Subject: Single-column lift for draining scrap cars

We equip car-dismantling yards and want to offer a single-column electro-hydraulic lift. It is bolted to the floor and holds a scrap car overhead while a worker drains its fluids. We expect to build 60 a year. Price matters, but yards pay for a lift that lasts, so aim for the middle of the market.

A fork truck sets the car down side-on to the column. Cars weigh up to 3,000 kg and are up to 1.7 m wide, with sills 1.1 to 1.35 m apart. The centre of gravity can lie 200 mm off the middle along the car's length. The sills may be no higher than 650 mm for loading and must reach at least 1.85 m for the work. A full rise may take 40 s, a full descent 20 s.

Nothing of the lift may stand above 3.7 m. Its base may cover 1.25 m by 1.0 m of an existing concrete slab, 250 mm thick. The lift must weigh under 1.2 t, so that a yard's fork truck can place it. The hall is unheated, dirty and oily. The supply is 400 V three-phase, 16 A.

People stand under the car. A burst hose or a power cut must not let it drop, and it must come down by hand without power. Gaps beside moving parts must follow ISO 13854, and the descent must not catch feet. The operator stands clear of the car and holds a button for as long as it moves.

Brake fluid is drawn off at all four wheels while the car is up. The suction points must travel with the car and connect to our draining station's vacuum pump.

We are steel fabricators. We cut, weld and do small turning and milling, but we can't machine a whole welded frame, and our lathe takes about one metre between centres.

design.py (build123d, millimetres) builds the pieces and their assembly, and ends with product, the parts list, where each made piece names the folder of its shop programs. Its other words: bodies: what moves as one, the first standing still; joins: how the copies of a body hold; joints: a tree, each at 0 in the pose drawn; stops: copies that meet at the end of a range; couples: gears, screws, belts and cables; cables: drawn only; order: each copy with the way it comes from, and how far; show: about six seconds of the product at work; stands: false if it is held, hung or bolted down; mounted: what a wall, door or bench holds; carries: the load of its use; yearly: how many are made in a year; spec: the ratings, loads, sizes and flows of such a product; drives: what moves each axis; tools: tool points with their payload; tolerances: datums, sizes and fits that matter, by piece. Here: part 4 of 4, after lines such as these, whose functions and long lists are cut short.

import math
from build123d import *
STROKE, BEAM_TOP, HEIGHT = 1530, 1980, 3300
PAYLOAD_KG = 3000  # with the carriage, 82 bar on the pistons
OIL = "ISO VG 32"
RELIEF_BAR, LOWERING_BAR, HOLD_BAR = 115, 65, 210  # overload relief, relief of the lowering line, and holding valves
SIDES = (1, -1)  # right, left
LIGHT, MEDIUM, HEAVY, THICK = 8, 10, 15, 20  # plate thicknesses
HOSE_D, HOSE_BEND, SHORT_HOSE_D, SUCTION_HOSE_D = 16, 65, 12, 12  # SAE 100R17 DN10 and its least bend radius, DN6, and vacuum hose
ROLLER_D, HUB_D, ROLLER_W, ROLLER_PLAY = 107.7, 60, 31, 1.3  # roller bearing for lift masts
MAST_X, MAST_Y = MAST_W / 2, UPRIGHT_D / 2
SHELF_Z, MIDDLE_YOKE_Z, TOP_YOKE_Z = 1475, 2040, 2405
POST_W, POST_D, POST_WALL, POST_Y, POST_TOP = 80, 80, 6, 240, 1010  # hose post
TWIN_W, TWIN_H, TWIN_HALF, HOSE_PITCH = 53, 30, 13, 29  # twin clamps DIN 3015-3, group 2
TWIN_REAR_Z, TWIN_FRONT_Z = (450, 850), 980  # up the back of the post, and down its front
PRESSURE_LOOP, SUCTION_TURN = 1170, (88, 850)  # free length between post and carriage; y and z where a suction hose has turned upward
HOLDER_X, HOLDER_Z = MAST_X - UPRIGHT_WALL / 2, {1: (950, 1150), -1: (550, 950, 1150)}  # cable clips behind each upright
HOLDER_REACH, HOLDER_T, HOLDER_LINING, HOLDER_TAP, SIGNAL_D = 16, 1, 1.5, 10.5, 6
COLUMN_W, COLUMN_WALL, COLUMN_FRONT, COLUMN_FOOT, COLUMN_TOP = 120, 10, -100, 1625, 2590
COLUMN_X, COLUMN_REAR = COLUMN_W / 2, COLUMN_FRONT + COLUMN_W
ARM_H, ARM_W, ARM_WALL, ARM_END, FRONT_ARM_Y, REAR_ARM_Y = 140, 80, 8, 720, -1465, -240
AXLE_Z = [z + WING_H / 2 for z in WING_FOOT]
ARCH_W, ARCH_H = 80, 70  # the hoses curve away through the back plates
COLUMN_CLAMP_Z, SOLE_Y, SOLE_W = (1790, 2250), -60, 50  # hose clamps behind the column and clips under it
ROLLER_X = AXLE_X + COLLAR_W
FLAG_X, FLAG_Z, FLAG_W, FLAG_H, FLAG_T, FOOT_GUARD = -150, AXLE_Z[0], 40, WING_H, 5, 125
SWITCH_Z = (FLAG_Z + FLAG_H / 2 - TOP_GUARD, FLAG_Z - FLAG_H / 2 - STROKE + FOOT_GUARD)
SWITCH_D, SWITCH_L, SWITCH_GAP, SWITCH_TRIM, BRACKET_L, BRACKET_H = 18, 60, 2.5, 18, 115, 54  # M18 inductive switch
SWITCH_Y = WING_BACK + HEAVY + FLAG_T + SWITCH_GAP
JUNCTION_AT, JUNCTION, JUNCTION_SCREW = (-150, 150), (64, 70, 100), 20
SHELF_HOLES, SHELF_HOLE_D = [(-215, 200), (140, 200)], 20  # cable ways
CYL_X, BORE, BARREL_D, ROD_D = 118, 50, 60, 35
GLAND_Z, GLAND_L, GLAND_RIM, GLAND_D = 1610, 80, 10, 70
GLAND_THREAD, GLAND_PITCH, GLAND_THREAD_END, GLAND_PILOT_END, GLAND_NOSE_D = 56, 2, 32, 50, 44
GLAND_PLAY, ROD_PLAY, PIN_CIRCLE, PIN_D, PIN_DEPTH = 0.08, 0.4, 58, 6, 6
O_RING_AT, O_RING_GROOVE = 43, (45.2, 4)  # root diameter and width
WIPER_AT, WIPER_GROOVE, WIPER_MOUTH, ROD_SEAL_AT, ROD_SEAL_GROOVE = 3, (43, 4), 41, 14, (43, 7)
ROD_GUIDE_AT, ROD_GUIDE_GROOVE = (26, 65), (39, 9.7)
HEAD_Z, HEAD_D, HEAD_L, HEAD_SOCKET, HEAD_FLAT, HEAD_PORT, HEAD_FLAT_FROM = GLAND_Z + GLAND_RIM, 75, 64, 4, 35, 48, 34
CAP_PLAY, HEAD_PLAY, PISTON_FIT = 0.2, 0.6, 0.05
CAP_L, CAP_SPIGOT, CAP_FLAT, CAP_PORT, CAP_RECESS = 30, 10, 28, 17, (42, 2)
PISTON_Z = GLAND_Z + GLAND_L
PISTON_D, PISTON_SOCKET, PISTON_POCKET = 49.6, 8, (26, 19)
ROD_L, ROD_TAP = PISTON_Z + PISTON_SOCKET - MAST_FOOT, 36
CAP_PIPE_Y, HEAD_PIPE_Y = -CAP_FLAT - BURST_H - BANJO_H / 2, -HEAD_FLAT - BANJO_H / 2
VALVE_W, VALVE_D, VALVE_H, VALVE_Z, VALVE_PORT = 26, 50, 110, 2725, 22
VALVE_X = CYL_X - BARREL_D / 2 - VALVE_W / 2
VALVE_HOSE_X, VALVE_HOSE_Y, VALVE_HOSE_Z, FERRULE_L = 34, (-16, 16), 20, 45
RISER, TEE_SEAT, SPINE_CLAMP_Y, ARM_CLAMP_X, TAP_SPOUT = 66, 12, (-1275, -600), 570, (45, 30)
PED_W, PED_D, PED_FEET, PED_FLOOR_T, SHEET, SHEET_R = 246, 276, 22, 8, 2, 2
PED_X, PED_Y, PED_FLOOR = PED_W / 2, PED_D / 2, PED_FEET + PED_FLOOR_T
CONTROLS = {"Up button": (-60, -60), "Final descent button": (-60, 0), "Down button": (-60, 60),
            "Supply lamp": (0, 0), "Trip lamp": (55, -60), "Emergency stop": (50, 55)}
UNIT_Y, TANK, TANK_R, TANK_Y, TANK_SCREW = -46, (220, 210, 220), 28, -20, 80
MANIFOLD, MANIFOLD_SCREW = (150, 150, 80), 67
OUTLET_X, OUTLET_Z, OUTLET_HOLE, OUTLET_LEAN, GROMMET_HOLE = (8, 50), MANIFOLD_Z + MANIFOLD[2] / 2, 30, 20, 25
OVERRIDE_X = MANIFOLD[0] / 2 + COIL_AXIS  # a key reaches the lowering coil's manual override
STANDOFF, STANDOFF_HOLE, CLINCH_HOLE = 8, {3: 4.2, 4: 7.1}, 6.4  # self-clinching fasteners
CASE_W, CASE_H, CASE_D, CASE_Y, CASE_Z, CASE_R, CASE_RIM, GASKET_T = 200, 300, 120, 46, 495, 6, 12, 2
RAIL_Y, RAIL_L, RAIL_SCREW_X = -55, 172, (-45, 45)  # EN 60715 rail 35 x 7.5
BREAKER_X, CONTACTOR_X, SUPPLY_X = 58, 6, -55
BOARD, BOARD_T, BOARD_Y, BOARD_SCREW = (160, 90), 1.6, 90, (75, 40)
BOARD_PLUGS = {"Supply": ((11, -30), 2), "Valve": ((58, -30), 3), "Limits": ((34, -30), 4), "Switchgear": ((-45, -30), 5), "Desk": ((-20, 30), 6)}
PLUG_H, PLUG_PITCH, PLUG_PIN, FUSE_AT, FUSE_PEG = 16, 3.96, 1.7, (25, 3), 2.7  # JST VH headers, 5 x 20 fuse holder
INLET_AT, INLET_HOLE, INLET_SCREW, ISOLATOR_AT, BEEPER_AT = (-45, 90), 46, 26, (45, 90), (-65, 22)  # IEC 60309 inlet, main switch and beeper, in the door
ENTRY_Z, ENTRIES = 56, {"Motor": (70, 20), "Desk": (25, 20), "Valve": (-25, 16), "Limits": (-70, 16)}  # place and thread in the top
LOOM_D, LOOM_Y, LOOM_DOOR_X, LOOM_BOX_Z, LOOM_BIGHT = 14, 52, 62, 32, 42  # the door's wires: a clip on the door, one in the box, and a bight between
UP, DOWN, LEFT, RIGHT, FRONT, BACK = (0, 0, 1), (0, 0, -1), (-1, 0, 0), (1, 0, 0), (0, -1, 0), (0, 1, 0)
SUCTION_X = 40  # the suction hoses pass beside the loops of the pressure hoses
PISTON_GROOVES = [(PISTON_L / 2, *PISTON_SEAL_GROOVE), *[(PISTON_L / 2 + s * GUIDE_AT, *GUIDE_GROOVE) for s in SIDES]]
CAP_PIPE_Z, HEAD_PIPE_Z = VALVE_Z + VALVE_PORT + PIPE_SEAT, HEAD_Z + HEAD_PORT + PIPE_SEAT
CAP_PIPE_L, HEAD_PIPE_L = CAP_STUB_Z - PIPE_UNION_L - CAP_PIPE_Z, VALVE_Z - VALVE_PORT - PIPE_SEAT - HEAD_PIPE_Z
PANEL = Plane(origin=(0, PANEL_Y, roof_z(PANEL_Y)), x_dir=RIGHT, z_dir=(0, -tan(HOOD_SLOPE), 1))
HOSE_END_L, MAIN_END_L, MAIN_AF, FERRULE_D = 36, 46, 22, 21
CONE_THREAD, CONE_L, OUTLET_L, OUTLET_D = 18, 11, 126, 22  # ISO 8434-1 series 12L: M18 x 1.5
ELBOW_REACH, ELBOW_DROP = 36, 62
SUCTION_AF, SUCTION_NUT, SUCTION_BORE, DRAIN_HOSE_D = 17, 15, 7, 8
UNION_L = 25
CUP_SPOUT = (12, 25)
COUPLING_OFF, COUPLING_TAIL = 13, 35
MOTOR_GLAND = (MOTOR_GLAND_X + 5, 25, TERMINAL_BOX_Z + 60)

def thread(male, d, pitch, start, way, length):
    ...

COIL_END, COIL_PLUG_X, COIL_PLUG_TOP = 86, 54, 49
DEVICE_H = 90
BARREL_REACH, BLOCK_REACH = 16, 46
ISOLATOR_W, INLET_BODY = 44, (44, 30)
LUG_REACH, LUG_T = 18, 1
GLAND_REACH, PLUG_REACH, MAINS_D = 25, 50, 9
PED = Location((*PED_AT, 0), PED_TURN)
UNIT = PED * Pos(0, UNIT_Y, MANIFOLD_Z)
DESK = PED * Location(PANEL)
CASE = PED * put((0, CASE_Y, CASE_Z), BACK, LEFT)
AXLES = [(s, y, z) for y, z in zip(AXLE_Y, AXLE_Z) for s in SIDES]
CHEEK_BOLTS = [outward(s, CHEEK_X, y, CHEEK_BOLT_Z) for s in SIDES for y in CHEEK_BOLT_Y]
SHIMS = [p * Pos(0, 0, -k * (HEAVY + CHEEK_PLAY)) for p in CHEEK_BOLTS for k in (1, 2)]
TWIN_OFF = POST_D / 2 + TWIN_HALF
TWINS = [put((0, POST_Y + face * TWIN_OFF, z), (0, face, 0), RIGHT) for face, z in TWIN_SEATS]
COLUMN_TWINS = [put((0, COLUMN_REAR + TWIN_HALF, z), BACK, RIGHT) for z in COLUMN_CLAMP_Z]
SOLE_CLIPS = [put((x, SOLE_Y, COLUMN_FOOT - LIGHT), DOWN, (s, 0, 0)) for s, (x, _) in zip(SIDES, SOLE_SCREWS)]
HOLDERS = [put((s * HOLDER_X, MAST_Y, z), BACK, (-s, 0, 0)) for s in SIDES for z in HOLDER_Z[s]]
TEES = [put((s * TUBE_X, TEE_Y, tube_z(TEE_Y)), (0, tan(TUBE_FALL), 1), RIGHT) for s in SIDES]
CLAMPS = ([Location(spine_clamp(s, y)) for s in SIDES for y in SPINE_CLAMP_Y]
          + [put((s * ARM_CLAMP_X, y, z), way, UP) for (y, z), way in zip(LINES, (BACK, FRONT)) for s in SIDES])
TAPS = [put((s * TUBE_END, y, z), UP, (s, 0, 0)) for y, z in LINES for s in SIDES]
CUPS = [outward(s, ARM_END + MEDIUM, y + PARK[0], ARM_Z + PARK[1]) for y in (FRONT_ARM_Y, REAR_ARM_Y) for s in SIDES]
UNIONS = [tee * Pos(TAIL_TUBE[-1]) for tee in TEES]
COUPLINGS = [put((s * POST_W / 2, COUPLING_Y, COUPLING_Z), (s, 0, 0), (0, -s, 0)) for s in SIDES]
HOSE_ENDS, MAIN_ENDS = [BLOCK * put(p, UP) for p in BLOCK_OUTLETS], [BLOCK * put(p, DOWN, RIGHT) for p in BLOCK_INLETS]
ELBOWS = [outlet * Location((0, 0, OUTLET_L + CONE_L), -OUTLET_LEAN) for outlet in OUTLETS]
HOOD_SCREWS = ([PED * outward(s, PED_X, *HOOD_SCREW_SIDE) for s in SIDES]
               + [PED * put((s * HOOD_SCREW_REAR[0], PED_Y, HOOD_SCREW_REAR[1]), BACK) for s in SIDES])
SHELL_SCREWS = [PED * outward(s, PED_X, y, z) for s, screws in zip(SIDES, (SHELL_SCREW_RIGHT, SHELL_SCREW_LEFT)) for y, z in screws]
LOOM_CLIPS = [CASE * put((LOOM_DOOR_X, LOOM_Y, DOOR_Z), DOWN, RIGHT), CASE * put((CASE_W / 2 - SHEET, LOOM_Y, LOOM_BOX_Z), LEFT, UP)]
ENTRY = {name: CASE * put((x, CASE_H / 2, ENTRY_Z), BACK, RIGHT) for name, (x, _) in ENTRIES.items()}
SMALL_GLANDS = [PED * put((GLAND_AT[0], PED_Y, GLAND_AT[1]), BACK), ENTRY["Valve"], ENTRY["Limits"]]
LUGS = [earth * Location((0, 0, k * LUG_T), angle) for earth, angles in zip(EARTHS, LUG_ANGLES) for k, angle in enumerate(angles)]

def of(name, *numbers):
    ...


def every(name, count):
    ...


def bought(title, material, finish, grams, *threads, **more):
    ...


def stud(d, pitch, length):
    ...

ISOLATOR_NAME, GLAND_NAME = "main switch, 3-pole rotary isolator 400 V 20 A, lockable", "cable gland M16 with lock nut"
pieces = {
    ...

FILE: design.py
    "Cable gland": bought(GLAND_NAME, "PA6", "black plastic", 9, stud(16, 1.5, 8)),
    "Cable gland nut": bought(GLAND_NAME, "PA6", "black plastic", 2, thread(False, 16, 1.5, (0, 0, 0), UP, 5)),
}

UPRIGHTS, BOTH = ["Right upright-1", "Left upright-1"], (1, 2)
FRONT_ARMS, REAR_ARMS = ["Right front arm-1", "Left front arm-1"], ["Right rear arm-1", "Left rear arm-1"]
CORNER_PLATES = every("Front corner plate", 2) + every("Rear corner plate", 2)
HOLDING_VALVES = ["Right holding valve-1", "Left holding valve-1"]
CLAMPED_TUBES = of("Front suction tube", 1, 1, 2, 2, 1, 2) + of("Rear suction tube", 1, 2)
COLUMN_HALVES = every("Twin clamp half", 2 * len(TWINS + COLUMN_TWINS))[2 * len(TWINS):]
COLUMN_SCREWS = every("Twin clamp screw", len(TWINS + COLUMN_TWINS))[len(TWINS):]
SOLE_CLIP_SCREWS = every("Cable clip screw", len(HOLDERS + SOLE_CLIPS))[len(HOLDERS):]
REAR_LAP_NUTS, APRON_NUTS, INLET_NUTS = of("Lap nut", 1, 2, 3, 4, 7), of("Lap nut", 5, 6), of("Clinch nut", 8, 9, 10, 11)
BOARD_PLUG_COPIES = [f"{name} plug-1" for name in BOARD_PLUGS]
carriage = (["Column-1", "Spine-1", "Nose plate-1", "Haunch plate-1", "Keel plate-1", "Switch flag-1", "Distribution block-1", "Column sole-1"]
            + FRONT_ARMS + REAR_ARMS + HOLDING_VALVES + COLUMN_HALVES + COLUMN_SCREWS + SOLE_CLIP_SCREWS
            + [copy for count, names in {
                2: ("Front corner plate", "Rear corner plate", "Root plate", "Head plate", "Lower wing", "Upper wing",
                    "Back plate", "Seat plate", "Cylinder barrel",
                    "Cylinder cap", "Cylinder head", "Burst valve", "Hose clip", "Rod gland", "Gland O-ring", "Rod seal", "Wiper",
                    "Head pipe", "Cap pipe", "Cap stub", "Pipe union", "Banjo", "Cap banjo", "Main hose end", "Valve clip", "Gallery plug",
                    "Block screw", "Lower axle plate", "Upper axle plate", "Suction tee", "Front suction tube",
                    "Rear suction tube", "Tail suction tube", "Hose union"),
                4: ("Guide plate", "Roller hub", "Roller cover", "Pad shim", "Side pad", "Cylinder flange", "Rod guide ring", "Banjo bolt", "Hose end",
                    "Suction tap", "Suction cup"),
                8: ("Flange screw", "Pipe clamp screw"), 16: ("Pipe clamp half",)}.items() for name in names for copy in every(name, count)])


def joined(how, first, second):
    """One to many, or pair by pair."""
    return [[a, b, how] for a, b in zip([first] * len(second) if isinstance(first, str) else first, second)]


# Welds are MAG fillets, TIG on the pedestal's sheet; their beads are left undrawn
# The ends of haunch and keel are also seal-welded to spine and column, which they touch only along an edge
# The rollers' bare hubs are welded last, in a jig, round their collars
# Each "crimp" is a cutting ring that bites its tube as the nut is drawn up; the nut can be undone
joins = [
    *joined("weld", "Floor flange-1",
            [c for name in ("Base beam", "Base end", "Base rib", "Outer cheek", "Front cheek", "Rear cheek") for c in every(name, 2)] + every("Base web", 6)),
    *[j for n in BOTH for j in (
        *joined("weld", f"Base end-{n}", every("Base beam", 2) + [f"Base rib-{n}", f"Tread plate-{n}"]),
        *joined("weld", f"Outer cheek-{n}", every("Base beam", 2) + [f"Tread plate-{n}"] + of("Base web", 3 * n - 2, 3 * n - 1, 3 * n)),
        *joined("weld", every("Base beam", 2), [f"Front cheek-{n}", f"Rear cheek-{n}"]),
        *joined("weld", UPRIGHTS[n - 1], ["Mast foot-1", f"Gusset-{n}", *of("Foot rib", 2 * n - 1, 2 * n), f"Tie spacer-{n}",
                                          "Shelf yoke-1", "Middle yoke-1", "Top yoke-1"]),
        *joined("weld", f"Tie spacer-{n}", every("Mast tie", 2) + ["Shelf yoke-1", "Back screen-1"]),
        *joined("weld", f"Mast tie-{n}", of("Tie cap", 2 * n - 1, 2 * n) + [("Shelf yoke-1", "Middle yoke-1")[n - 1]]),
        *joined("weld", f"Root plate-{n}",
                ["Column-1", "Spine-1", "Haunch plate-1", "Keel plate-1", f"Lower wing-{n}", "Back plate-1", f"Seat plate-{n}"]),
        *joined("weld", f"Head plate-{n}", ["Column-1", f"Upper wing-{n}", "Back plate-2", *of("Guide plate", n, n + 2)]),
        *joined("weld", f"Lower axle plate-{n}", [f"Lower wing-{n}", "Back plate-1", f"Seat plate-{n}", f"Roller hub-{n}"]),
        *joined("weld", f"Upper axle plate-{n}", [f"Upper wing-{n}", "Back plate-2", *of("Guide plate", n, n + 2), f"Roller hub-{n + 2}"]),
        *joined("weld", f"Seat plate-{n}", [f"Lower wing-{n}", "Back plate-1"]),
        *[[deck, wall, "weld"] for deck in of("Guide plate", n, n + 2) for wall in (f"Upper wing-{n}", "Back plate-2")],
        *joined("weld", f"Cylinder barrel-{n}", [f"Cylinder cap-{n}", f"Cylinder head-{n}"]),
        *joined("crimp", f"Head pipe-{n}", [f"Banjo-{n}", HOLDING_VALVES[n - 1]]),
        *joined("crimp", f"Cap pipe-{n}", [f"Pipe union-{n}", HOLDING_VALVES[n - 1]]),
        *joined("crimp", f"Cap stub-{n}", [f"Pipe union-{n}", f"Cap banjo-{n}"]),
        *joined("clamp", f"Valve clip-{n}", [f"Cylinder barrel-{n}", HOLDING_VALVES[n - 1]]),
        *joined("crimp", f"Suction tee-{n}", [f"{part} suction tube-{n}" for part in ("Front", "Rear", "Tail")]),
        *joined("crimp", [f"{part} suction tube-{n}" for part in ("Front", "Rear", "Tail")], [f"Suction tap-{n}", f"Suction tap-{n + 2}", f"Hose union-{n}"]))],
    *joined("weld", "Mast foot-1", every("Foot rib", 4) + every("Rod socket", 2) + ["Hose post-1"]),
    *joined("weld", "Switch spacer-1", ["Left upright-1", "Switch bracket-1"]), ["Back screen-1", "Shelf yoke-1", "weld"],
    ["Switch flag-1", "Back plate-1", "weld"], ["Column sole-1", "Column-1", "weld"],
    *joined("weld", "Spine-1", ["Column-1", "Nose plate-1"] + FRONT_ARMS + REAR_ARMS),
    *joined("weld", FRONT_ARMS + REAR_ARMS, CORNER_PLATES),
    *joined("clamp", of("Pipe clamp half", *range(2, 17, 2)), CLAMPED_TUBES),
    *joined("snap", every("Suction cup", 4), CORNER_PLATES),
    ["Pedestal floor-1", "Left shell-1", "weld"], *joined("weld", "Hood-1", every("Hood side", 2)), ["Hood grip-1", "Hood-1", "snap"],
    *joined("press", "Left shell-1", every("Clinch nut", 7) + REAR_LAP_NUTS + ["Earth stud-5"]), *joined("press", "Right shell-1", APRON_NUTS),
    ["Earth stud-6", "Hood-1", "press"], *joined("glue", every("Hood spacer", 4), ["Right shell-1"] + ["Left shell-1"] * 3),
    *joined("press", "Control box-1", every("Rail standoff", 2) + every("Board standoff", 4) + of("Earth stud", 1, 2, 4) + ["Loom stud-2"]),
    *joined("press", "Control box door-1", INLET_NUTS + ["Earth stud-3", "Loom stud-1"]),
    *joined("snap", "Left shell-1", every("Outlet grommet", 2) + every("Access plug", 3) + ["Hand pump grommet-1"]),
    *joined("snap", "Shelf yoke-1", every("Shelf grommet", 2)),
    *joined("snap", "DIN rail-1", ["Motor breaker-1", "Contactor-1", "Power supply-1"]),
    *joined("solder", "Relay board-1", BOARD_PLUG_COPIES),
]


def step(names, way=None, travel=60):
    names = [names] if isinstance(names, str) else list(names)
    return {"put": names, **({"from": list(way), "travel": travel} if way is not None else {})}


def turn(place, way):
    """A way in a piece's own frame, as the product sees it."""
    return Plane(place).from_local_coords(way) - place.position


def sideways(name, travel=60, first=1, inward=False):
    """The right copy from the right and the left one from the left, or both from the middle."""
    return [step(f"{name}-{first + k}", (-s if inward else s, 0, 0), travel) for k, s in enumerate(SIDES)]


def axially(name, places, travel=60, way=UP, first=1):
    return [step(f"{name}-{first + k}", turn(place, way), travel) for k, place in enumerate(places)]


def group(name, *steps):
    return {"group": name, "steps": list(steps)}


def cylinder(n):
    """The head is welded on over a mandrel and honed in line with the barrel before the cap closes it.

    The gland goes on over the rod's reduced foot, on a fitting sleeve 34.8 x 34 that covers the cross hole.
    """
    return [
        group(f"barrel {n}", step(f"Cylinder barrel-{n}"), step(f"Cylinder head-{n}", DOWN), step(f"Cylinder cap-{n}", UP)),
        group(f"gland {n}", step(f"Rod gland-{n}"), step(f"Rod guide ring-{2 * n - 1}", DOWN), step(f"Rod guide ring-{2 * n}", UP),
              step(f"Rod seal-{n}", DOWN), step(f"Wiper-{n}", DOWN), step(f"Gland O-ring-{n}", UP)),
        group(f"piston {n}", step(f"Piston-{n}"), step(f"Piston seal-{n}", UP), step(f"Guide ring-{2 * n - 1}", UP), step(f"Guide ring-{2 * n}", DOWN)),
        group(f"rod {n}", step(f"Piston rod-{n}"), step(f"@piston {n}", UP), step(f"Bonded washer-{n}", UP),
              step(f"Piston screw with thread lock-{n}", UP, 80)),
        group(f"cylinder {n}", step(f"@barrel {n}"), step(f"@rod {n}", DOWN, 150), step(f"@gland {n}", DOWN, ROD_L + 50),
              step(f"Cylinder flange-{2 * n - 1}", RIGHT), step(f"Cylinder flange-{2 * n}", LEFT)),
    ]


PED_FRONT, PED_BACK, PED_LEFT, PED_RIGHT = (turn(PED, way) for way in (FRONT, BACK, LEFT, RIGHT))
DESK_UP, SPINE_WAY, RISER_WAY = turn(DESK, UP), turn(TEES[0], BACK), turn(TEES[0], UP)
# Base, mast, carriage, barrels and pedestal are each painted between their last weld and their first fitting.
order = [
    step("Floor flange-1"), step(every("Base beam", 2), UP, 150), step(every("Outer cheek", 2), UP, 250),
    step(every("Front cheek", 2) + every("Rear cheek", 2), UP, 250),
    step(every("Base web", 6), UP, 250), *sideways("Base end"), *sideways("Base rib"), step(every("Tread plate", 2), UP, 150),
    group("mast", step("Mast foot-1"), step(every("Rod socket", 2), UP), step(UPRIGHTS, UP),
          step(of("Foot rib", 1, 3), FRONT), step(of("Foot rib", 2, 4), BACK),
          step(every("Tie spacer", 2) + ["Switch spacer-1"], BACK), step(every("Mast tie", 2), BACK), *sideways("Tie cap"), *sideways("Tie cap", first=3),
          step(["Shelf yoke-1", "Middle yoke-1", "Top yoke-1"], BACK, 200),
          step(["Back screen-1", "Switch bracket-1"], BACK, 250), step("Hose post-1", BACK), *sideways("Gusset")),
    step("@mast", UP, 300), *sideways("Gusset washer"), *sideways("Gusset bolt"),
    *[{"put": of(name, *range(first, 9, 2)), "path": [[0, 0, 300], [0, away, 0]]} for name in ("Foot washer", "Foot bolt")
      for first, away in ((1, -400), (2, 400))],
    *axially("Cheek washer", CHEEK_BOLTS), *axially("Cheek bolt", CHEEK_BOLTS, 100), *axially("Cheek washer", CHEEK_BOLTS, 50, DOWN, 5),
    step(every("Cheek shim", len(SHIMS)), UP, 100), *axially("Cheek nut", CHEEK_BOLTS, 50, DOWN),
    step(every("Limit switch", 2), BACK, 80), step(of("Limit switch nut", 2, 4), BACK, 80), step(of("Limit switch nut", 1, 3), FRONT),
    *cylinder(1), *cylinder(2),
    group("block", step("Distribution block-1"), step(every("Gallery plug", 2), RIGHT), step(every("Hose end", 4), UP)),
    *[group(f"suction line {n}", step(f"Suction tee-{n}"), step(f"Front suction tube-{n}", -SPINE_WAY), step(f"Rear suction tube-{n}", RISER_WAY),
            step(f"Tail suction tube-{n}", SPINE_WAY),
            step(of("Suction tap", n, n + 2), (s, 0, 0)), step(f"Hose union-{n}", -RISER_WAY),
            *[step(f"Pipe clamp half-{2 * k + half}", turn(CLAMPS[k], way), 20) for k in (2 * n - 2, 2 * n - 1, n + 3, n + 5)
              for half, way in ((1, DOWN), (2, UP))]) for n, s in zip(BOTH, SIDES)],
    group("carriage", step("Column-1"), step("Column sole-1", DOWN), step("Spine-1", FRONT), step("Nose plate-1", FRONT),
          step([FRONT_ARMS[0], REAR_ARMS[0]], RIGHT), step([FRONT_ARMS[1], REAR_ARMS[1]], LEFT), *sideways("Root plate", ARM_END), *sideways("Head plate"),
          step("Haunch plate-1", UP, 200), step("Keel plate-1", DOWN, 200),
          *sideways("Seat plate"), *sideways("Guide plate"), *sideways("Guide plate", first=3), step(every("Back plate", 2), BACK),
          *sideways("Lower wing", 150), *sideways("Upper wing", 150),
          *sideways("Lower axle plate"), *sideways("Upper axle plate"), step("Switch flag-1", BACK),
          *sideways("Front corner plate"), *sideways("Rear corner plate"),
          *sideways("Roller hub"), *sideways("Roller hub", first=3),
          *[step([f"{name}-{n}" for name in ("Roller outer ring", "Roller cover", "Pad shim", "Side pad")], (s, 0, 0)) for n, (s, *_) in enumerate(AXLES, 1)],
          step("@cylinder 1", DOWN, 1750), step("@cylinder 2", DOWN, 1750), step(every("Flange screw", 8), DOWN, 130),
          step("@block", BACK, 80), step(every("Block screw", 2), BACK), step(every("Burst valve", 2), FRONT),
          step(every("Banjo", 2), FRONT), step(of("Banjo bolt", 1, 2), FRONT),
          step(every("Head pipe", 2), UP, 1700),
          step(HOLDING_VALVES, UP, 700), step(every("Cap pipe", 2), UP, 600), step(every("Pipe union", 2), UP, 200), step(every("Cap stub", 2), UP, 200),
          step(every("Cap banjo", 2), UP), step(of("Banjo bolt", 3, 4), FRONT),
          {"put": every("Valve clip", 2), "in_place": "opened"},
          {"put": every("Main hose end", 2), "path": [[0, 0, -12], [0, 100, 0]]},
          step(COLUMN_HALVES[::2], BACK), step(COLUMN_HALVES[1::2], BACK), step(COLUMN_SCREWS, BACK),
          step(every("Hose clip", 2), DOWN), step(SOLE_CLIP_SCREWS, DOWN)),
    # The side pads are shimmed to the width measured between the mast's webs before the carriage goes in.
    step("@carriage", UP, 2500), *[{"put": [f"Rod bolt-{n}"], "path": [[-s * 88, 0, 0], [0, 0, 300], [0, -400, 0]]} for n, s in zip(BOTH, SIDES)],
    *[{"put": [f"Rod nut-{n}"], "path": [[s * 24, 0, 0], [0, 0, 300], [0, -400, 0]]} for n, s in zip(BOTH, SIDES)],
    step("@suction line 1", DOWN, 250), step("@suction line 2", DOWN, 250), *axially("Pipe clamp screw", CLAMPS), step(every("Suction cup", 4), FRONT),
    step("Junction box-1", BACK, 150), step(every("Junction screw", 2), UP), step(every("Shelf grommet", 2), UP),
    step(every("Cable clip", len(HOLDERS)), BACK), step(every("Cable clip screw", len(HOLDERS)), BACK), *sideways("Suction coupling", 30),
    *[step(f"Twin clamp half-{2 * k + half}", turn(twin, UP), 40) for k, twin in enumerate(TWINS) for half in BOTH], *axially("Twin clamp screw", TWINS),
    *[{"put": [f"Mast cover-{n}"], "path": [[-s * 3, -8, 0], [0, 0, 35], [0, -400, 0]]} for n, s in zip(BOTH, SIDES)],
    step(every("Cover washer", 10), FRONT), step(every("Cover screw", 10), FRONT),
    group("right wall", step("Right shell-1"), step(APRON_NUTS, PED_RIGHT)),
    group("left wall", step("Left shell-1"), step("Clinch nut-1", PED_RIGHT), step(every("Clinch nut", 7)[1:], PED_FRONT), step(REAR_LAP_NUTS, PED_LEFT),
          step("Earth stud-5", PED_BACK)),
    group("board", step("Relay board-1"), step(BOARD_PLUG_COPIES, PED_BACK)),
    group("control box", step("Control box-1"), step(every("Rail standoff", 2) + every("Board standoff", 4) + of("Earth stud", 1, 2), PED_FRONT),
          step("Earth stud-4", PED_BACK, 30), step("Earth lug-7", PED_FRONT), step("Earth nut-4", PED_FRONT),
          step("Loom stud-2", PED_LEFT, 30), *[{"put": [name], "path": [list(PED_RIGHT * 30), list(PED_BACK * 100)]} for name in ("Loom clip-2", "Loom nut-2")],
          step("DIN rail-1", PED_BACK, 130), step(every("Rail screw", 2), PED_BACK, 130),
          step("@board", PED_BACK, 130), step(every("Board screw", 4), PED_BACK, 130),
          step(["Motor breaker-1", "Contactor-1", "Power supply-1"], PED_BACK, 130)),
    group("door", step("Control box door-1"), step(INLET_NUTS, PED_FRONT), step(["Earth stud-3", "Loom stud-1"], PED_BACK),
          step(["Earth lug-6", "Loom clip-1"], PED_FRONT), step(["Earth nut-3", "Loom nut-1"], PED_FRONT),
          step(["Mains inlet-1", "Main switch knob-1", "Beeper-1"], PED_BACK), step(every("Inlet screw", 4), PED_BACK),
          step(["Main switch-1", "Beeper body-1"], PED_FRONT)),
    group("power unit", step("Manifold-1"), step("Pump motor-1", UP), step(every("Motor screw", 4), DOWN, 100),
          step("Pump coupling-1", DOWN, 80), step("Gear pump-1", DOWN),
          step(every("Pump screw", 2), DOWN, 110), step(["Strainer-1", "Return pipe-1"], DOWN),
          step(["Relief valve-1", "Lowering relief valve-1"], PED_LEFT), step("Check valve-1", PED_FRONT)),
    group("hood", step("Hood-1"), step("Hood side-1", PED_RIGHT), step("Hood side-2", PED_LEFT),
          step("Hood grip-1", PED_FRONT), step("Earth stud-6", DESK_UP), step("Earth lug-9", -DESK_UP),
          step("Earth nut-6", -DESK_UP), step("Legend plate-1", DESK_UP),
          step([f"{name}-1" for name in CONTROLS], DESK_UP), step(every("Contact block", 3) + every("Lamp block", 2) + ["Stop contact block-1"], -DESK_UP)),
    # Motor, manifold and pump pass the control box, and the valve and the terminal box are bare while the right shell is off: service undoes these steps.
    group("pedestal", step("Pedestal floor-1"), step("@left wall", UP),
          step("Earth lug-8", PED_FRONT), step("Earth nut-5", PED_FRONT), step(of("Access plug", 1, 2), PED_LEFT),
          step(every("Outlet grommet", 2) + ["Cable gland-1", "Access plug-3", "Hand pump grommet-1"], PED_BACK), step("Cable gland nut-1", PED_FRONT),
          {"put": ["Oil tank-1"], "path": [list(PED_FRONT * 100), [0, 0, 10], list(PED_FRONT * 280)]}, step(every("Tank screw", 4), DOWN),
          step(every("Foot lock nut", 4), DOWN), step(every("Pedestal foot", 4), DOWN),
          step(["Drain plug-1", "Level glass-1"], PED_FRONT), step("Filler cap-1", UP, 30),
          step("@control box", PED_BACK, 130), step(every("Control box screw", 4), PED_BACK),
          {"put": ["@power unit"], "path": [[0, 0, 200], list(PED_FRONT * 300)]}, step(every("Manifold screw", 4), UP, 500),
          step("Solenoid valve-1", PED_RIGHT), step(every("Solenoid screw", 4), PED_RIGHT),
          step(every("Outlet stud", 2), PED_BACK, 160), step(["Hand pump-1", "Hand pump lever-1"], PED_BACK, 160),
          step(of("Cable gland", 2, 3) + ["Motor gland-1", "Hood socket-1"], UP), step("Hood plug-1", UP),
          {"put": of("Cable gland nut", 2, 3) + every("Entry nut", 2), "path": [[0, 0, -20], list(PED_BACK * 120)]},
          step(of("Earth lug", 1, 3), PED_BACK), step(of("Earth lug", 2, 4), PED_BACK), step("Earth lug-5", PED_BACK), step(every("Earth nut", 2), PED_BACK),
          step("@door", PED_BACK, 80), step(every("Door screw", 2), PED_BACK),
          step("@right wall", PED_FRONT, 300), *axially("Shell screw", SHELL_SCREWS), *axially("Hood spacer", HOOD_SCREWS),
          step("@hood", UP, 650), *axially("Hood washer", HOOD_SCREWS), *axially("Hood screw", HOOD_SCREWS)),
    # The pressure hoses pass through no wall: they are laid in their clamps, and their swivel nuts go on last, outside the pedestal.
    step("@pedestal", UP, 100), step(every("Hose elbow", 2), PED_BACK),
]


def at(place, x=0, y=0, z=0):
    return (place * Pos(x, y, z)).position


def heading(point, way):
    """A station where something holds the cable to that way."""
    return {"at": point, "way": way}


def lead(d, finish, start, first, *points, last):
    """A cable that leaves along first and arrives along last; a body's name among the points says what carries those after it."""
    body, stations = start, []
    for point in points:
        if isinstance(point, str):
            body = point
        else:
            stations.append((body, Vector(point["at"]), point["way"]) if isinstance(point, dict) else (body, Vector(point), None))
    spans = [(b[1] - a[1]).normalized() for a, b in zip(stations, stations[1:])]
    ways = [first, *(a + b for a, b in zip(spans, spans[1:])), last]
    return {"d": d, "finish": finish,
            "through": [[body, list(point), list(Vector(way if held is None else held).normalized())] for (body, point, held), way in zip(stations, ways)]}


def placed(frame, points):
    """Stations that are given in that frame, as the product sees them."""
    return [heading(at(frame, *p["at"]), turn(frame, p["way"])) if isinstance(p, dict) else at(frame, *p) for p in points]


def wire(d, finish, frame, first, *points, last):
    """A cable inside the pedestal, given in that frame."""
    return lead(d, finish, "frame", turn(frame, first), *placed(frame, points), last=turn(frame, last))


def half_turn(start, end, way):
    """Stations of a half circle that sets out along the way."""
    start, end, way = Vector(start), Vector(end), Vector(way)
    middle, across = (start + end) / 2, (start - end) / 2
    angles = [math.radians(a) for a in range(0, 181, 30)]
    return [heading(middle + across * math.cos(a) + way * across.length * math.sin(a), way * math.cos(a) - across.normalized() * math.sin(a)) for a in angles]


def plug(name):
    """Where the wires leave a plug of the board, in the box's frame."""
    (x, y), _ = BOARD_PLUGS[name]
    return x, BOARD_Y + y, STANDOFF + BOARD_T + PLUG_H


def entry(name, reach=-8):
    """A point on the axis of an entry in the box's top: its inner end, unless a reach above the top is given."""
    return ENTRIES[name][0], CASE_H / 2 + reach, ENTRY_Z


def lug_end(k, frame):
    """Where the wire leaves an earth lug, and its way, in that frame."""
    lug = frame.inverse() * LUGS[k]
    return at(lug, LUG_REACH, 0, 3), turn(lug, RIGHT)


def earth_wire(k, frame, *points, last):
    start, way = lug_end(k, frame)
    return wire(3.5, EARTH_WIRE, frame, way, start, *points, last=last)


def through_gland(name, d, first, inside, outside):
    """From the box, up through its gland, and down through the pedestal: stations for lead()."""
    return (d, HOSE, "frame", turn(CASE, first), *placed(CASE, inside),
            *[heading(at(CASE, *entry(name, reach)), UP) for reach in (-8, GLAND_REACH)], *placed(PED, outside))


HOSE, CLEAR_HOSE, GREY, EARTH_WIRE = "black rubber", "#d8dadc plastic", "grey plastic", "#8fb51f plastic"
RISING, FALLING, OUT = BACK, FRONT, UP  # ways in the box's frame
DEVICE_TOP, DEVICE_FOOT, TERMINAL_Z, CORES_D = RAIL_Y + DEVICE_H / 2, RAIL_Y - DEVICE_H / 2, 62, 8
ISOLATOR_OUT = (ISOLATOR_AT[0] - 15, ISOLATOR_AT[1] - ISOLATOR_W / 2, 80)
COIL_PLUGS = [(OVERRIDE_X, UNIT_Y + s * COIL_PLUG_X, OUTLET_Z + COIL_PLUG_TOP) for s in SIDES]  # lowering, raising
DESK_CHAIN = ["Emergency stop", "Supply lamp", "Down button", "Final descent button", "Up button", "Trip lamp"]
HOOD_PLUG_END = at(PED.inverse() * ENTRY["Desk"], z=PLUG_REACH)
HOOD_BIGHT = [(35, -40, 660), (0, -10, 640), (-25, 30, 680), (-25, 70, 725)]  # the hood lifts 200 before it is unplugged
DRAIN_LOOPS = [[(672, -1362, 1750), (700, -1365, 1610), (720, -1463, 1462), (735, -1585, 1402), (740, -1650, 1440), (742, -1672, 1543), (742, -1638, 1737)],
               [(-665, -1392, 1740), (-685, -1360, 1602), (-700, -1370, 1503), (-715, -1448, 1447), (-725, -1547, 1476),
                (-735, -1623, 1579), (-740, -1625, 1732)],
               [(668, -235, 1770), (690, -190, 1675), (680, -212, 1525), (675, -295, 1435), (705, -385, 1418), (738, -400, 1528), (742, -369, 1721)],
               [(-648, -275, 1750), (-636, -220, 1620), (-645, -145, 1495), (-690, -80, 1420), (-740, -85, 1455), (-745, -165, 1570), (-742, -290, 1730)]]
SLEEVE_D, SLEEVE_TOP, BIGHT_R = 22, COLUMN_FOOT + ARCH_H - 10, HOSE_BEND + 5
COLUMN_HOSE_Y, SOLE_HOSE_Z = COLUMN_REAR + TWIN_HALF, COLUMN_FOOT - LIGHT - SUCTION_HOSE_D / 2 - HOLDER_LINING
# The turn behind the base is 1.5 m of slack, so that the pedestal can be set wherever the car leaves room
FLOOR_RUN = [(-780, 946, 70), (-688, 855, 20), (-528, 665, 9), (-300, 585, 9), (20, 585, 9), (190, 745, 9), (20, 910, 9), (-150, 910, 9),
             (-315, 750, 14), (-305, 600, 50), (-265, 490, 140), (-195, 385, 220), (-70, 325, 300)]


def beside(points, offset):
    """The same way, shifted to its left."""
    points = [Vector(p) for p in points]
    ways = [b - a for a, b in zip(points[:1] + points, points[1:] + points[-1:])]
    return [point + Vector(UP).cross(way).normalized() * offset for point, way in zip(points, ways)]

def over_post(x):
    """Up the back of the post through two clamps, and over its top into the front clamp."""
    rear, front = POST_Y + TWIN_OFF, POST_Y - TWIN_OFF
    return [heading((x, rear, TWIN_REAR_Z[0] - TWIN_H / 2), UP), heading((x, rear, TWIN_REAR_Z[1] + TWIN_H / 2), UP),
            *half_turn((x, front + 2 * BIGHT_R, POST_TOP), (x, front, POST_TOP), UP)]


def pressure_loop(x):
    """From the post's front clamp to the carriage. The loop, of radius 77, travels half the stroke behind the column, and ends 12 above the mast foot."""
    front, hung, clamped = POST_Y - TWIN_OFF, TWIN_FRONT_Z - TWIN_H / 2, COLUMN_CLAMP_Z[0] - TWIN_H / 2
    low = (hung + clamped + math.pi * (front - COLUMN_HOSE_Y) / 2 - PRESSURE_LOOP) / 2
    return [heading((x, front, hung), DOWN), *half_turn((x, front, low), (x, COLUMN_HOSE_Y, low), DOWN),
            "carriage", heading((x, COLUMN_HOSE_Y, SLEEVE_TOP), UP)]


def suction_loop(k):
    """From a coupling to its clip under the column: 1,100 long. With the cradle down it runs level under the column and rises behind it, which takes 1,070."""
    start, x, (leg_y, low) = at(COUPLINGS[k], 0, COUPLING_TAIL, COUPLING_OFF), SIDES[k] * SUCTION_X, SUCTION_TURN
    return [start, *half_turn((start.X, start.Y, low), (x, leg_y, low), DOWN), "carriage", heading((x, SOLE_Y + 41, SOLE_HOSE_Z - 15), (0, -1, 1)),
            heading((x, SOLE_Y + 6, SOLE_HOSE_Z), FRONT)]


def loom(out, aside, slack=0):
    """In the box's frame: up through the door's clip, over the hinge in a bight, and down through the box's clip.

    The cores have 170 between the clips, and the earths more; the open door takes 110.
    """
    door, box = (at(CASE.inverse() * clip, HOLDER_REACH, 0, LOOM_D / 2 + HOLDER_LINING) for clip in LOOM_CLIPS)
    along, up = (box - door).normalized(), Vector(RISING)
    door, box = (p + along * (s * out) + along.cross(up) * aside for p, s in ((door, -1), (box, 1)))
    rise = up * (LOOM_BIGHT + slack)
    return [heading(door - up * 6, RISING), *half_turn(door + rise, box + rise, RISING), heading(box - up * 6, FALLING)]


def clipped(side):
    """Up the back of an upright through its clips, round the tie, and through the shelf."""
    x, y, hole = side * (HOLDER_X - HOLDER_REACH), MAST_Y + SIGNAL_D / 2 + HOLDER_LINING, SHELF_HOLES[side > 0]
    return [*[heading((x, y, z + along), UP) for z in HOLDER_Z[side] for along in (-10, 10)], ((3 * x + hole[0]) / 4, 115, 1255), (hole[0], 185, 1345),
            heading((*hole, SHELF_Z - 10), UP), heading((*hole, SHELF_Z + 25), UP)]


def under_desk(name, aside=0, drop=0):
    """The terminals of a control's block, in the pedestal's frame."""
    x, y = CONTROLS[name]
    return PANEL.from_local_coords((x + aside, y, -SHEET - BLOCK_REACH - drop))


# Supply rails
#   400 V, three poles and earth, 16 A: inlet > main switch > motor breaker (6.5 A) > contactor > pump motor, 2.5 mm2.
#     Earth: inlet > stud in the control box > motor; further studs > power supply, door, shell, and through the hood's plug > hood.
#   24 V DC, 3.75 A: fused rail power supply > relay board (fuse 3.15 A). It is fed ahead of the breaker, so the trip lamp stays alive.
#     Emergency stop: in series behind the fuse; it cuts the contactor and both coils. The valve centres and the holding valves shut,
#       so the cradle stands even if the contactor has welded.
#     Up button > upper limit relay > raising coil, 1.1 A, and contactor coil, 0.17 A. Each button opens the other's line.
#     Down button > lower limit relay > lowering coil, 1.1 A, and contactor coil. With a dead coil the pump runs idle.
#     Final descent button: bridges the lower limit relay and sounds the beeper.   Lamps: 20 mA each; the breaker's trip contact lights the second.
#     Limit switches: three cores each to the junction box, four cores from there to the board's relays.
#   Without power: screw in the lowering coil's override, and work the hand pump; it opens the holding valves as the motor's pump does.
cables = [
    wire(CORES_D, GREY, CASE, RIGHT, (INLET_AT[0] + INLET_BODY[0] / 2, INLET_AT[1], 98), (ISOLATOR_AT[0] - ISOLATOR_W / 2, ISOLATOR_AT[1], 98), last=RIGHT),
    # The door's loom: the three poles, the incoming earth, the door's own earth and the beeper's pair
    wire(CORES_D, GREY, CASE, FALLING, ISOLATOR_OUT, *half_turn(Vector(ISOLATOR_OUT) - (0, 22, 0), loom(0, -3)[0]["at"], FALLING)[:-1], *loom(0, -3),
         (BREAKER_X + 18, DEVICE_TOP, 54), last=FALLING),
    wire(3.5, EARTH_WIRE, CASE, FALLING, (INLET_AT[0], INLET_AT[1] - INLET_BODY[0] / 2, 104), (-20, 32, 108), (30, 16, 112), (66, 20, 113), *loom(3.9, 2.6, 8),
         (88, 24, 28), (76, 18, 9), lug_end(0, CASE)[0], last=LEFT),
    earth_wire(5, CASE, (50, 0, 112), (76, 14, 107), *loom(-3.9, 2.6, 12), (92, 16, 48), (76, 0, 30), (36, 0, 16),
               lug_end(3, CASE)[0], last=-lug_end(3, CASE)[1]),
    wire(4, GREY, CASE, RIGHT, (BEEPER_AT[0] + 15, BEEPER_AT[1], 98), (10, 0, 101), (60, -6, 113), (82, 14, 112), *loom(0, 4.8), (88, 18, 40), (62, 14, 28),
         (10, 28, 36), (-28, 50, 48), plug("Switchgear"), last=-Vector(OUT)),
    wire(CORES_D, GREY, CASE, FALLING, (BREAKER_X, DEVICE_FOOT, TERMINAL_Z), ((BREAKER_X + CONTACTOR_X) / 2, DEVICE_FOOT - 28, TERMINAL_Z),
         (CONTACTOR_X, DEVICE_FOOT, TERMINAL_Z), last=RISING),
    lead(*through_gland("Motor", MAINS_D, RISING, [(CONTACTOR_X + 8, DEVICE_TOP, TERMINAL_Z), (45, 70, 58)],
                        [*half_turn((-70, 102, 685), (-70, 34, 685), UP), (-20, 26, 634), (50, 16, 628), (95, -12, 590)]),
         at(UNIT * Pos(0, 0, MANIFOLD[2]), *MOTOR_GLAND), last=DOWN),
    earth_wire(1, CASE, (6, 30, 28), (35, 80, 46), entry("Motor"), last=RISING),
    wire(5, GREY, CASE, RISING, (BREAKER_X - 16, DEVICE_TOP, 45), (0, 12, 45), (SUPPLY_X + 16, DEVICE_TOP, 45), last=FALLING),
    earth_wire(2, CASE, (-68, 14, 18), (SUPPLY_X - 18, DEVICE_TOP, 30), last=FALLING),
    wire(4, GREY, CASE, OUT, plug("Supply"), (-25, 38, 60), (SUPPLY_X - 5, DEVICE_TOP, TERMINAL_Z), last=FALLING),
    wire(4, GREY, CASE, OUT, plug("Switchgear"), (-35, 35, 72), (CONTACTOR_X - 14, DEVICE_TOP, 78), last=FALLING),
    wire(4, GREY, CASE, OUT, plug("Switchgear"), (-25, 48, 78), (20, 28, 78), (BREAKER_X - 18, DEVICE_TOP, 72), last=FALLING),
    wire(SIGNAL_D, GREY, CASE, OUT, plug("Desk"), (0, 112, 52), entry("Desk"), last=RISING),
    earth_wire(4, CASE, (0, 42, 34), (20, 105, 50), entry("Desk"), last=RISING),
    earth_wire(6, PED, (90, 75, 672), (88, 118, 680), lug_end(7, PED)[0], last=UP),
    *[wire(4, GREY, PED, -PANEL.z_dir, under_desk(a, 6), (under_desk(a, drop=25) + under_desk(b, drop=25)) / 2, under_desk(b, -6), last=PANEL.z_dir)
      for a, b in zip(DESK_CHAIN, DESK_CHAIN[1:])],
    wire(SIGNAL_D, GREY, PED, -PANEL.z_dir, under_desk(DESK_CHAIN[-1], 6), *HOOD_BIGHT, HOOD_PLUG_END, last=DOWN),
    earth_wire(8, PED, (10, -38, 720), *beside(HOOD_BIGHT, 6), HOOD_PLUG_END, last=DOWN),
    lead(*through_gland("Valve", SIGNAL_D, OUT, [plug("Valve"), (35, 78, 46), (-15, 108, 50)],
                        [(55, 62, 700), (OVERRIDE_X, 20, 630), (OVERRIDE_X, 10, 520), COIL_PLUGS[0]]), last=DOWN),
    wire(5, HOSE, PED, UP, Vector(COIL_PLUGS[0]) - (0, 8, 0), (OVERRIDE_X, UNIT_Y, OUTLET_Z + 95), COIL_PLUGS[1], last=DOWN),
    lead(*through_gland("Limits", SIGNAL_D, OUT, [plug("Limits"), (8, 74, 44), (-55, 105, 48)],
                        [(90, 102, 694), (111, 102, 665), (111, 102, 600), (111, 102, 330), (105, 96, 262), (88, 100, 220)]),
         *[heading(at(SMALL_GLANDS[0], z=z), PED_BACK) for z in (-8, GLAND_REACH)], at(PED, 112, PED_Y + 66, 160),
         *beside(FLOOR_RUN[:-1], -13), (-90, 325, 235), (70, 315, 280), (225, 215, 450), (245, 195, 600), (240, 160, 740), (230, 92, 870), *clipped(1),
         (95, 170, SHELF_Z + 65), (JUNCTION_AT[0] + JUNCTION[0] / 2, JUNCTION_AT[1], SHELF_Z + 65), last=LEFT),
    lead(SIGNAL_D, HOSE, "frame", BACK, (FLAG_X, SWITCH_Y + SWITCH_L, SWITCH_Z[0]), (FLAG_X, 165, SWITCH_Z[0] - 45),
         (*JUNCTION_AT, SHELF_Z + HEAVY + JUNCTION[2]), last=DOWN),
    lead(SIGNAL_D, HOSE, "frame", BACK, (FLAG_X, SWITCH_Y + SWITCH_L, SWITCH_Z[1]), (-170, 165, SWITCH_Z[1] + 50), (-215, 100, 420), *clipped(-1),
         (-218, 172, SHELF_Z + 62), (JUNCTION_AT[0] - JUNCTION[0] / 2, JUNCTION_AT[1], SHELF_Z + 65), last=RIGHT),
    # Pressure hoses DN10, 210 bar, from the pedestal to the distribution block; from there each cylinder has its own two of DN6
    *[lead(HOSE_D, HOSE, "frame", turn(ELBOWS[1 - k], FRONT), at(ELBOWS[1 - k], 0, -ELBOW_DROP, ELBOW_REACH - CONE_L), *beside(FLOOR_RUN, (HOSE_D + 4) * k),
           *over_post(s * HOSE_PITCH / 2), *pressure_loop(s * HOSE_PITCH / 2),
           *[heading((s * HOSE_PITCH / 2, COLUMN_HOSE_Y, z), UP) for z in (*COLUMN_CLAMP_Z, AXLE_Z[1] - 35)],
           at(MAIN_ENDS[k], z=MAIN_END_L), last=UP) for k, s in enumerate((-1, 1))],
    *[lead(SHORT_HOSE_D, HOSE, "carriage", UP, at(HOSE_ENDS[k], z=HOSE_END_L),
           (SIDES[k // 2] * (VALVE_X - VALVE_HOSE_X), VALVE_HOSE_Y[k % 2], VALVE_Z + VALVE_HOSE_Z - FERRULE_L), last=UP) for k in range(4)],
    *[lead(SLEEVE_D, "black fabric", "frame", DOWN, *pressure_loop(s * HOSE_PITCH / 2), last=UP) for s in SIDES],  # burst sleeves
    # Suction hoses: from the couplings for the draining station's pump to the tubes on the spine, and from the taps to the cups
    *[lead(SUCTION_HOSE_D, HOSE, "frame", DOWN, *suction_loop(k), heading((s * SUCTION_X, SOLE_Y - SOLE_W / 2, SOLE_HOSE_Z), FRONT),
           heading((s * 48, COLUMN_FRONT - 42, COLUMN_FOOT + 40), (s * 0.25, 0, 1)), at(UNIONS[k], z=-UNION_L), last=RISER_WAY)
      for k, s in enumerate(SIDES)],
    *[lead(DRAIN_HOSE_D, CLEAR_HOSE, "carriage", DOWN, at(tap, TAP_SPOUT[0], 0, -TAP_SPOUT[1]), *loop, at(cup, 0, -CUP_SPOUT[1], CUP_SPOUT[0]), last=UP)
      for tap, loop, cup in zip(TAPS, DRAIN_LOOPS, CUPS)],
]

# The oil ways of the made pieces; hoses and bought valves link them, and the left cylinder is like the right
flows = [{"of": f"hydraulic oil {OIL}", "bar": bar, "in": list(start), "out": list(end), "bore": 5} for bar, start, end in (
    (RELIEF_BAR, at(MAIN_ENDS[0], z=MAIN_END_L - 3), at(HOSE_ENDS[0], z=HOSE_END_L - 3)),
    (RELIEF_BAR, at(MAIN_ENDS[1], z=MAIN_END_L - 3), at(HOSE_ENDS[3], z=HOSE_END_L - 3)),
    (HOLD_BAR, (VALVE_X, CAP_PIPE_Y, CAP_PIPE_Z + 3), (CYL_X, 0, HEIGHT - CAP_L - CAP_SPIGOT - 10)),
    (HOLD_BAR, (VALVE_X, HEAD_PIPE_Y, HEAD_PIPE_Z + HEAD_PIPE_L - 3), (CYL_X, -(BORE + GLAND_NOSE_D) / 4, HEAD_Z + HEAD_PORT)))]


def limits(d, z, size, **more):
    """The limits of a turned diameter, by a point on its skin."""
    return {"at": [d / 2, 0, z], "size": size, **more}


def groove_limits(z, groove, size, **more):
    return limits(groove[0], z + groove[1] / 2, size, ra=1.6, **more)


# The pilot has 0.08 to 0.16 of play in its seat, and the gap behind the rod seal is 0.25 at most with the rod in the middle.
tolerances = {
    "Rod gland": {"general": "ISO 2768-mK", "datums": [[GLAND_D / 2 - 2, 0, GLAND_RIM], [(BORE - GLAND_PLAY) / 2, 0, GLAND_THREAD_END + 4]],
                  "features": [*[limits(BORE - GLAND_PLAY, z, "h8", ra=1.6) for z in (GLAND_THREAD_END + 4, GLAND_PILOT_END - 3)],
                               limits(O_RING_GROOVE[0], O_RING_AT, "h9", position=0.05, ra=1.6),
                               limits(ROD_D + ROD_PLAY, ROD_SEAL_AT - 3, "H8", position=0.04, ra=1.6),
                               groove_limits(ROD_SEAL_AT, ROD_SEAL_GROOVE, "H9", position=0.05), groove_limits(WIPER_AT, WIPER_GROOVE, "H9", position=0.05),
                               *[groove_limits(z, ROD_GUIDE_GROOVE, "H8", position=0.04) for z in ROD_GUIDE_AT],
                               *[{"at": [(ROD_D + ROD_SEAL_GROOVE[0]) / 4, 0, ROD_SEAL_AT + along], "place": 0.05} for along in (0, ROD_SEAL_GROOVE[1])],
                               *[{"at": [(BORE + O_RING_GROOVE[0]) / 4, 0, O_RING_AT + s * O_RING_GROOVE[1] / 2], "place": 0.05} for s in SIDES]]},
    "Cylinder head": {"general": "ISO 2768-mK", "datums": [[HEAD_D / 2 - 4, 0, 0], [BORE / 2, 0, O_RING_AT - GLAND_RIM]],
                      "features": [limits(BORE, O_RING_AT - GLAND_RIM, "H8", ra=0.8)]},
    "Piston": {"general": "ISO 2768-mK", "datums": [[ROD_D / 2 - 4, 0, PISTON_SOCKET], [(ROD_D + PISTON_FIT) / 2, 0, PISTON_SOCKET / 2]],
               "features": [limits(ROD_D + PISTON_FIT, PISTON_SOCKET / 2, "H8"), limits(PISTON_D, 2, "h9", position=0.04),
                            *[limits(d, z, "h8", position=0.04, ra=1.6) for z, d, _ in PISTON_GROOVES]]},
}
THRUST = round(2 * math.pi * BORE ** 2 / 4 * RELIEF_BAR / 10)  # both pistons at the relief pressure, N
product = {
    "name": "Single-column electro-hydraulic lift for draining scrap cars, 3,000 kg",
    "yearly": 60,
    "pieces": pieces,
    "bodies": {"frame": ["Floor flange-1"], "carriage": carriage, **{f"roller {n}": [f"Roller outer ring-{n}"] for n in range(1, 5)}},
    "joins": joins,
    "joints": [{"name": "lift", "type": "slide", "on": "frame", "moves": "carriage", "at": [CYL_X, 0, PISTON_Z], "axis": list(UP), "range": [-STROKE, 0]},
               *[{"name": f"roller {n}", "type": "hinge", "on": "carriage", "moves": f"roller {n}",
                  "at": [s * (ROLLER_X + ROLLER_W / 2), y, z], "axis": list(RIGHT)}
                 for n, (s, y, z) in enumerate(AXLES, 1)]],
    "stops": [{"joint": "lift", "at": 0, "between": ["Rod gland-1", "Piston-1"]}, {"joint": "lift", "at": -STROKE, "between": ["Cylinder cap-1", "Piston-1"]}],
    "couples": [{"follows": f"roller {n}", "drive": "lift", "friction": True, "between": [f"Roller outer ring-{n}", UPRIGHTS[s < 0]]}
                for n, (s, *_) in enumerate(AXLES, 1)],
    # The forces are those of both cylinders, the speed is the rise (90 down), and the brake is the two holding valves
    "drives": [{"joint": "lift", "by": ["Piston rod-1", "Cylinder barrel-1"], "rated": round(0.9 * THRUST), "peak": THRUST, "speed": 45, "brake": True}],
    # The car rests on the four corner plates; its weight is taken at the middle of the cradle
    "tools": [{"on": "Spine-1", "at": [0, (FRONT_ARM_Y + REAR_ARM_Y) / 2, BEAM_TOP], "payload_kg": PAYLOAD_KG}],
    "carries": [{"on": CORNER_PLATES, "newtons": round(9.81 * PAYLOAD_KG)}],
    "cables": cables,
    "order": order,
    "show": [{"move": {"lift": -STROKE}, "seconds": 2}, {"move": {"lift": -STROKE}, "seconds": 0.5}, {"move": {"lift": 0}, "seconds": 3.5}],
    "stands": False,
    "mounted": ["Floor flange-1"],
    "spec": {"grams": 1080000, "size": [None, None, HEIGHT], "volts": 400, "watts": 3000, "flows": flows,
             "work": [{"drive": "lift", "by": "fluid", "out": "lift", "travel": STROKE, "newtons": round(9.81 * PAYLOAD_KG), "rated": round(0.9 * THRUST)}],
             "loads": [{"in": barrel, "bar": HOLD_BAR} for barrel in every("Cylinder barrel", 2)]},
    "tolerances": tolerances,
}
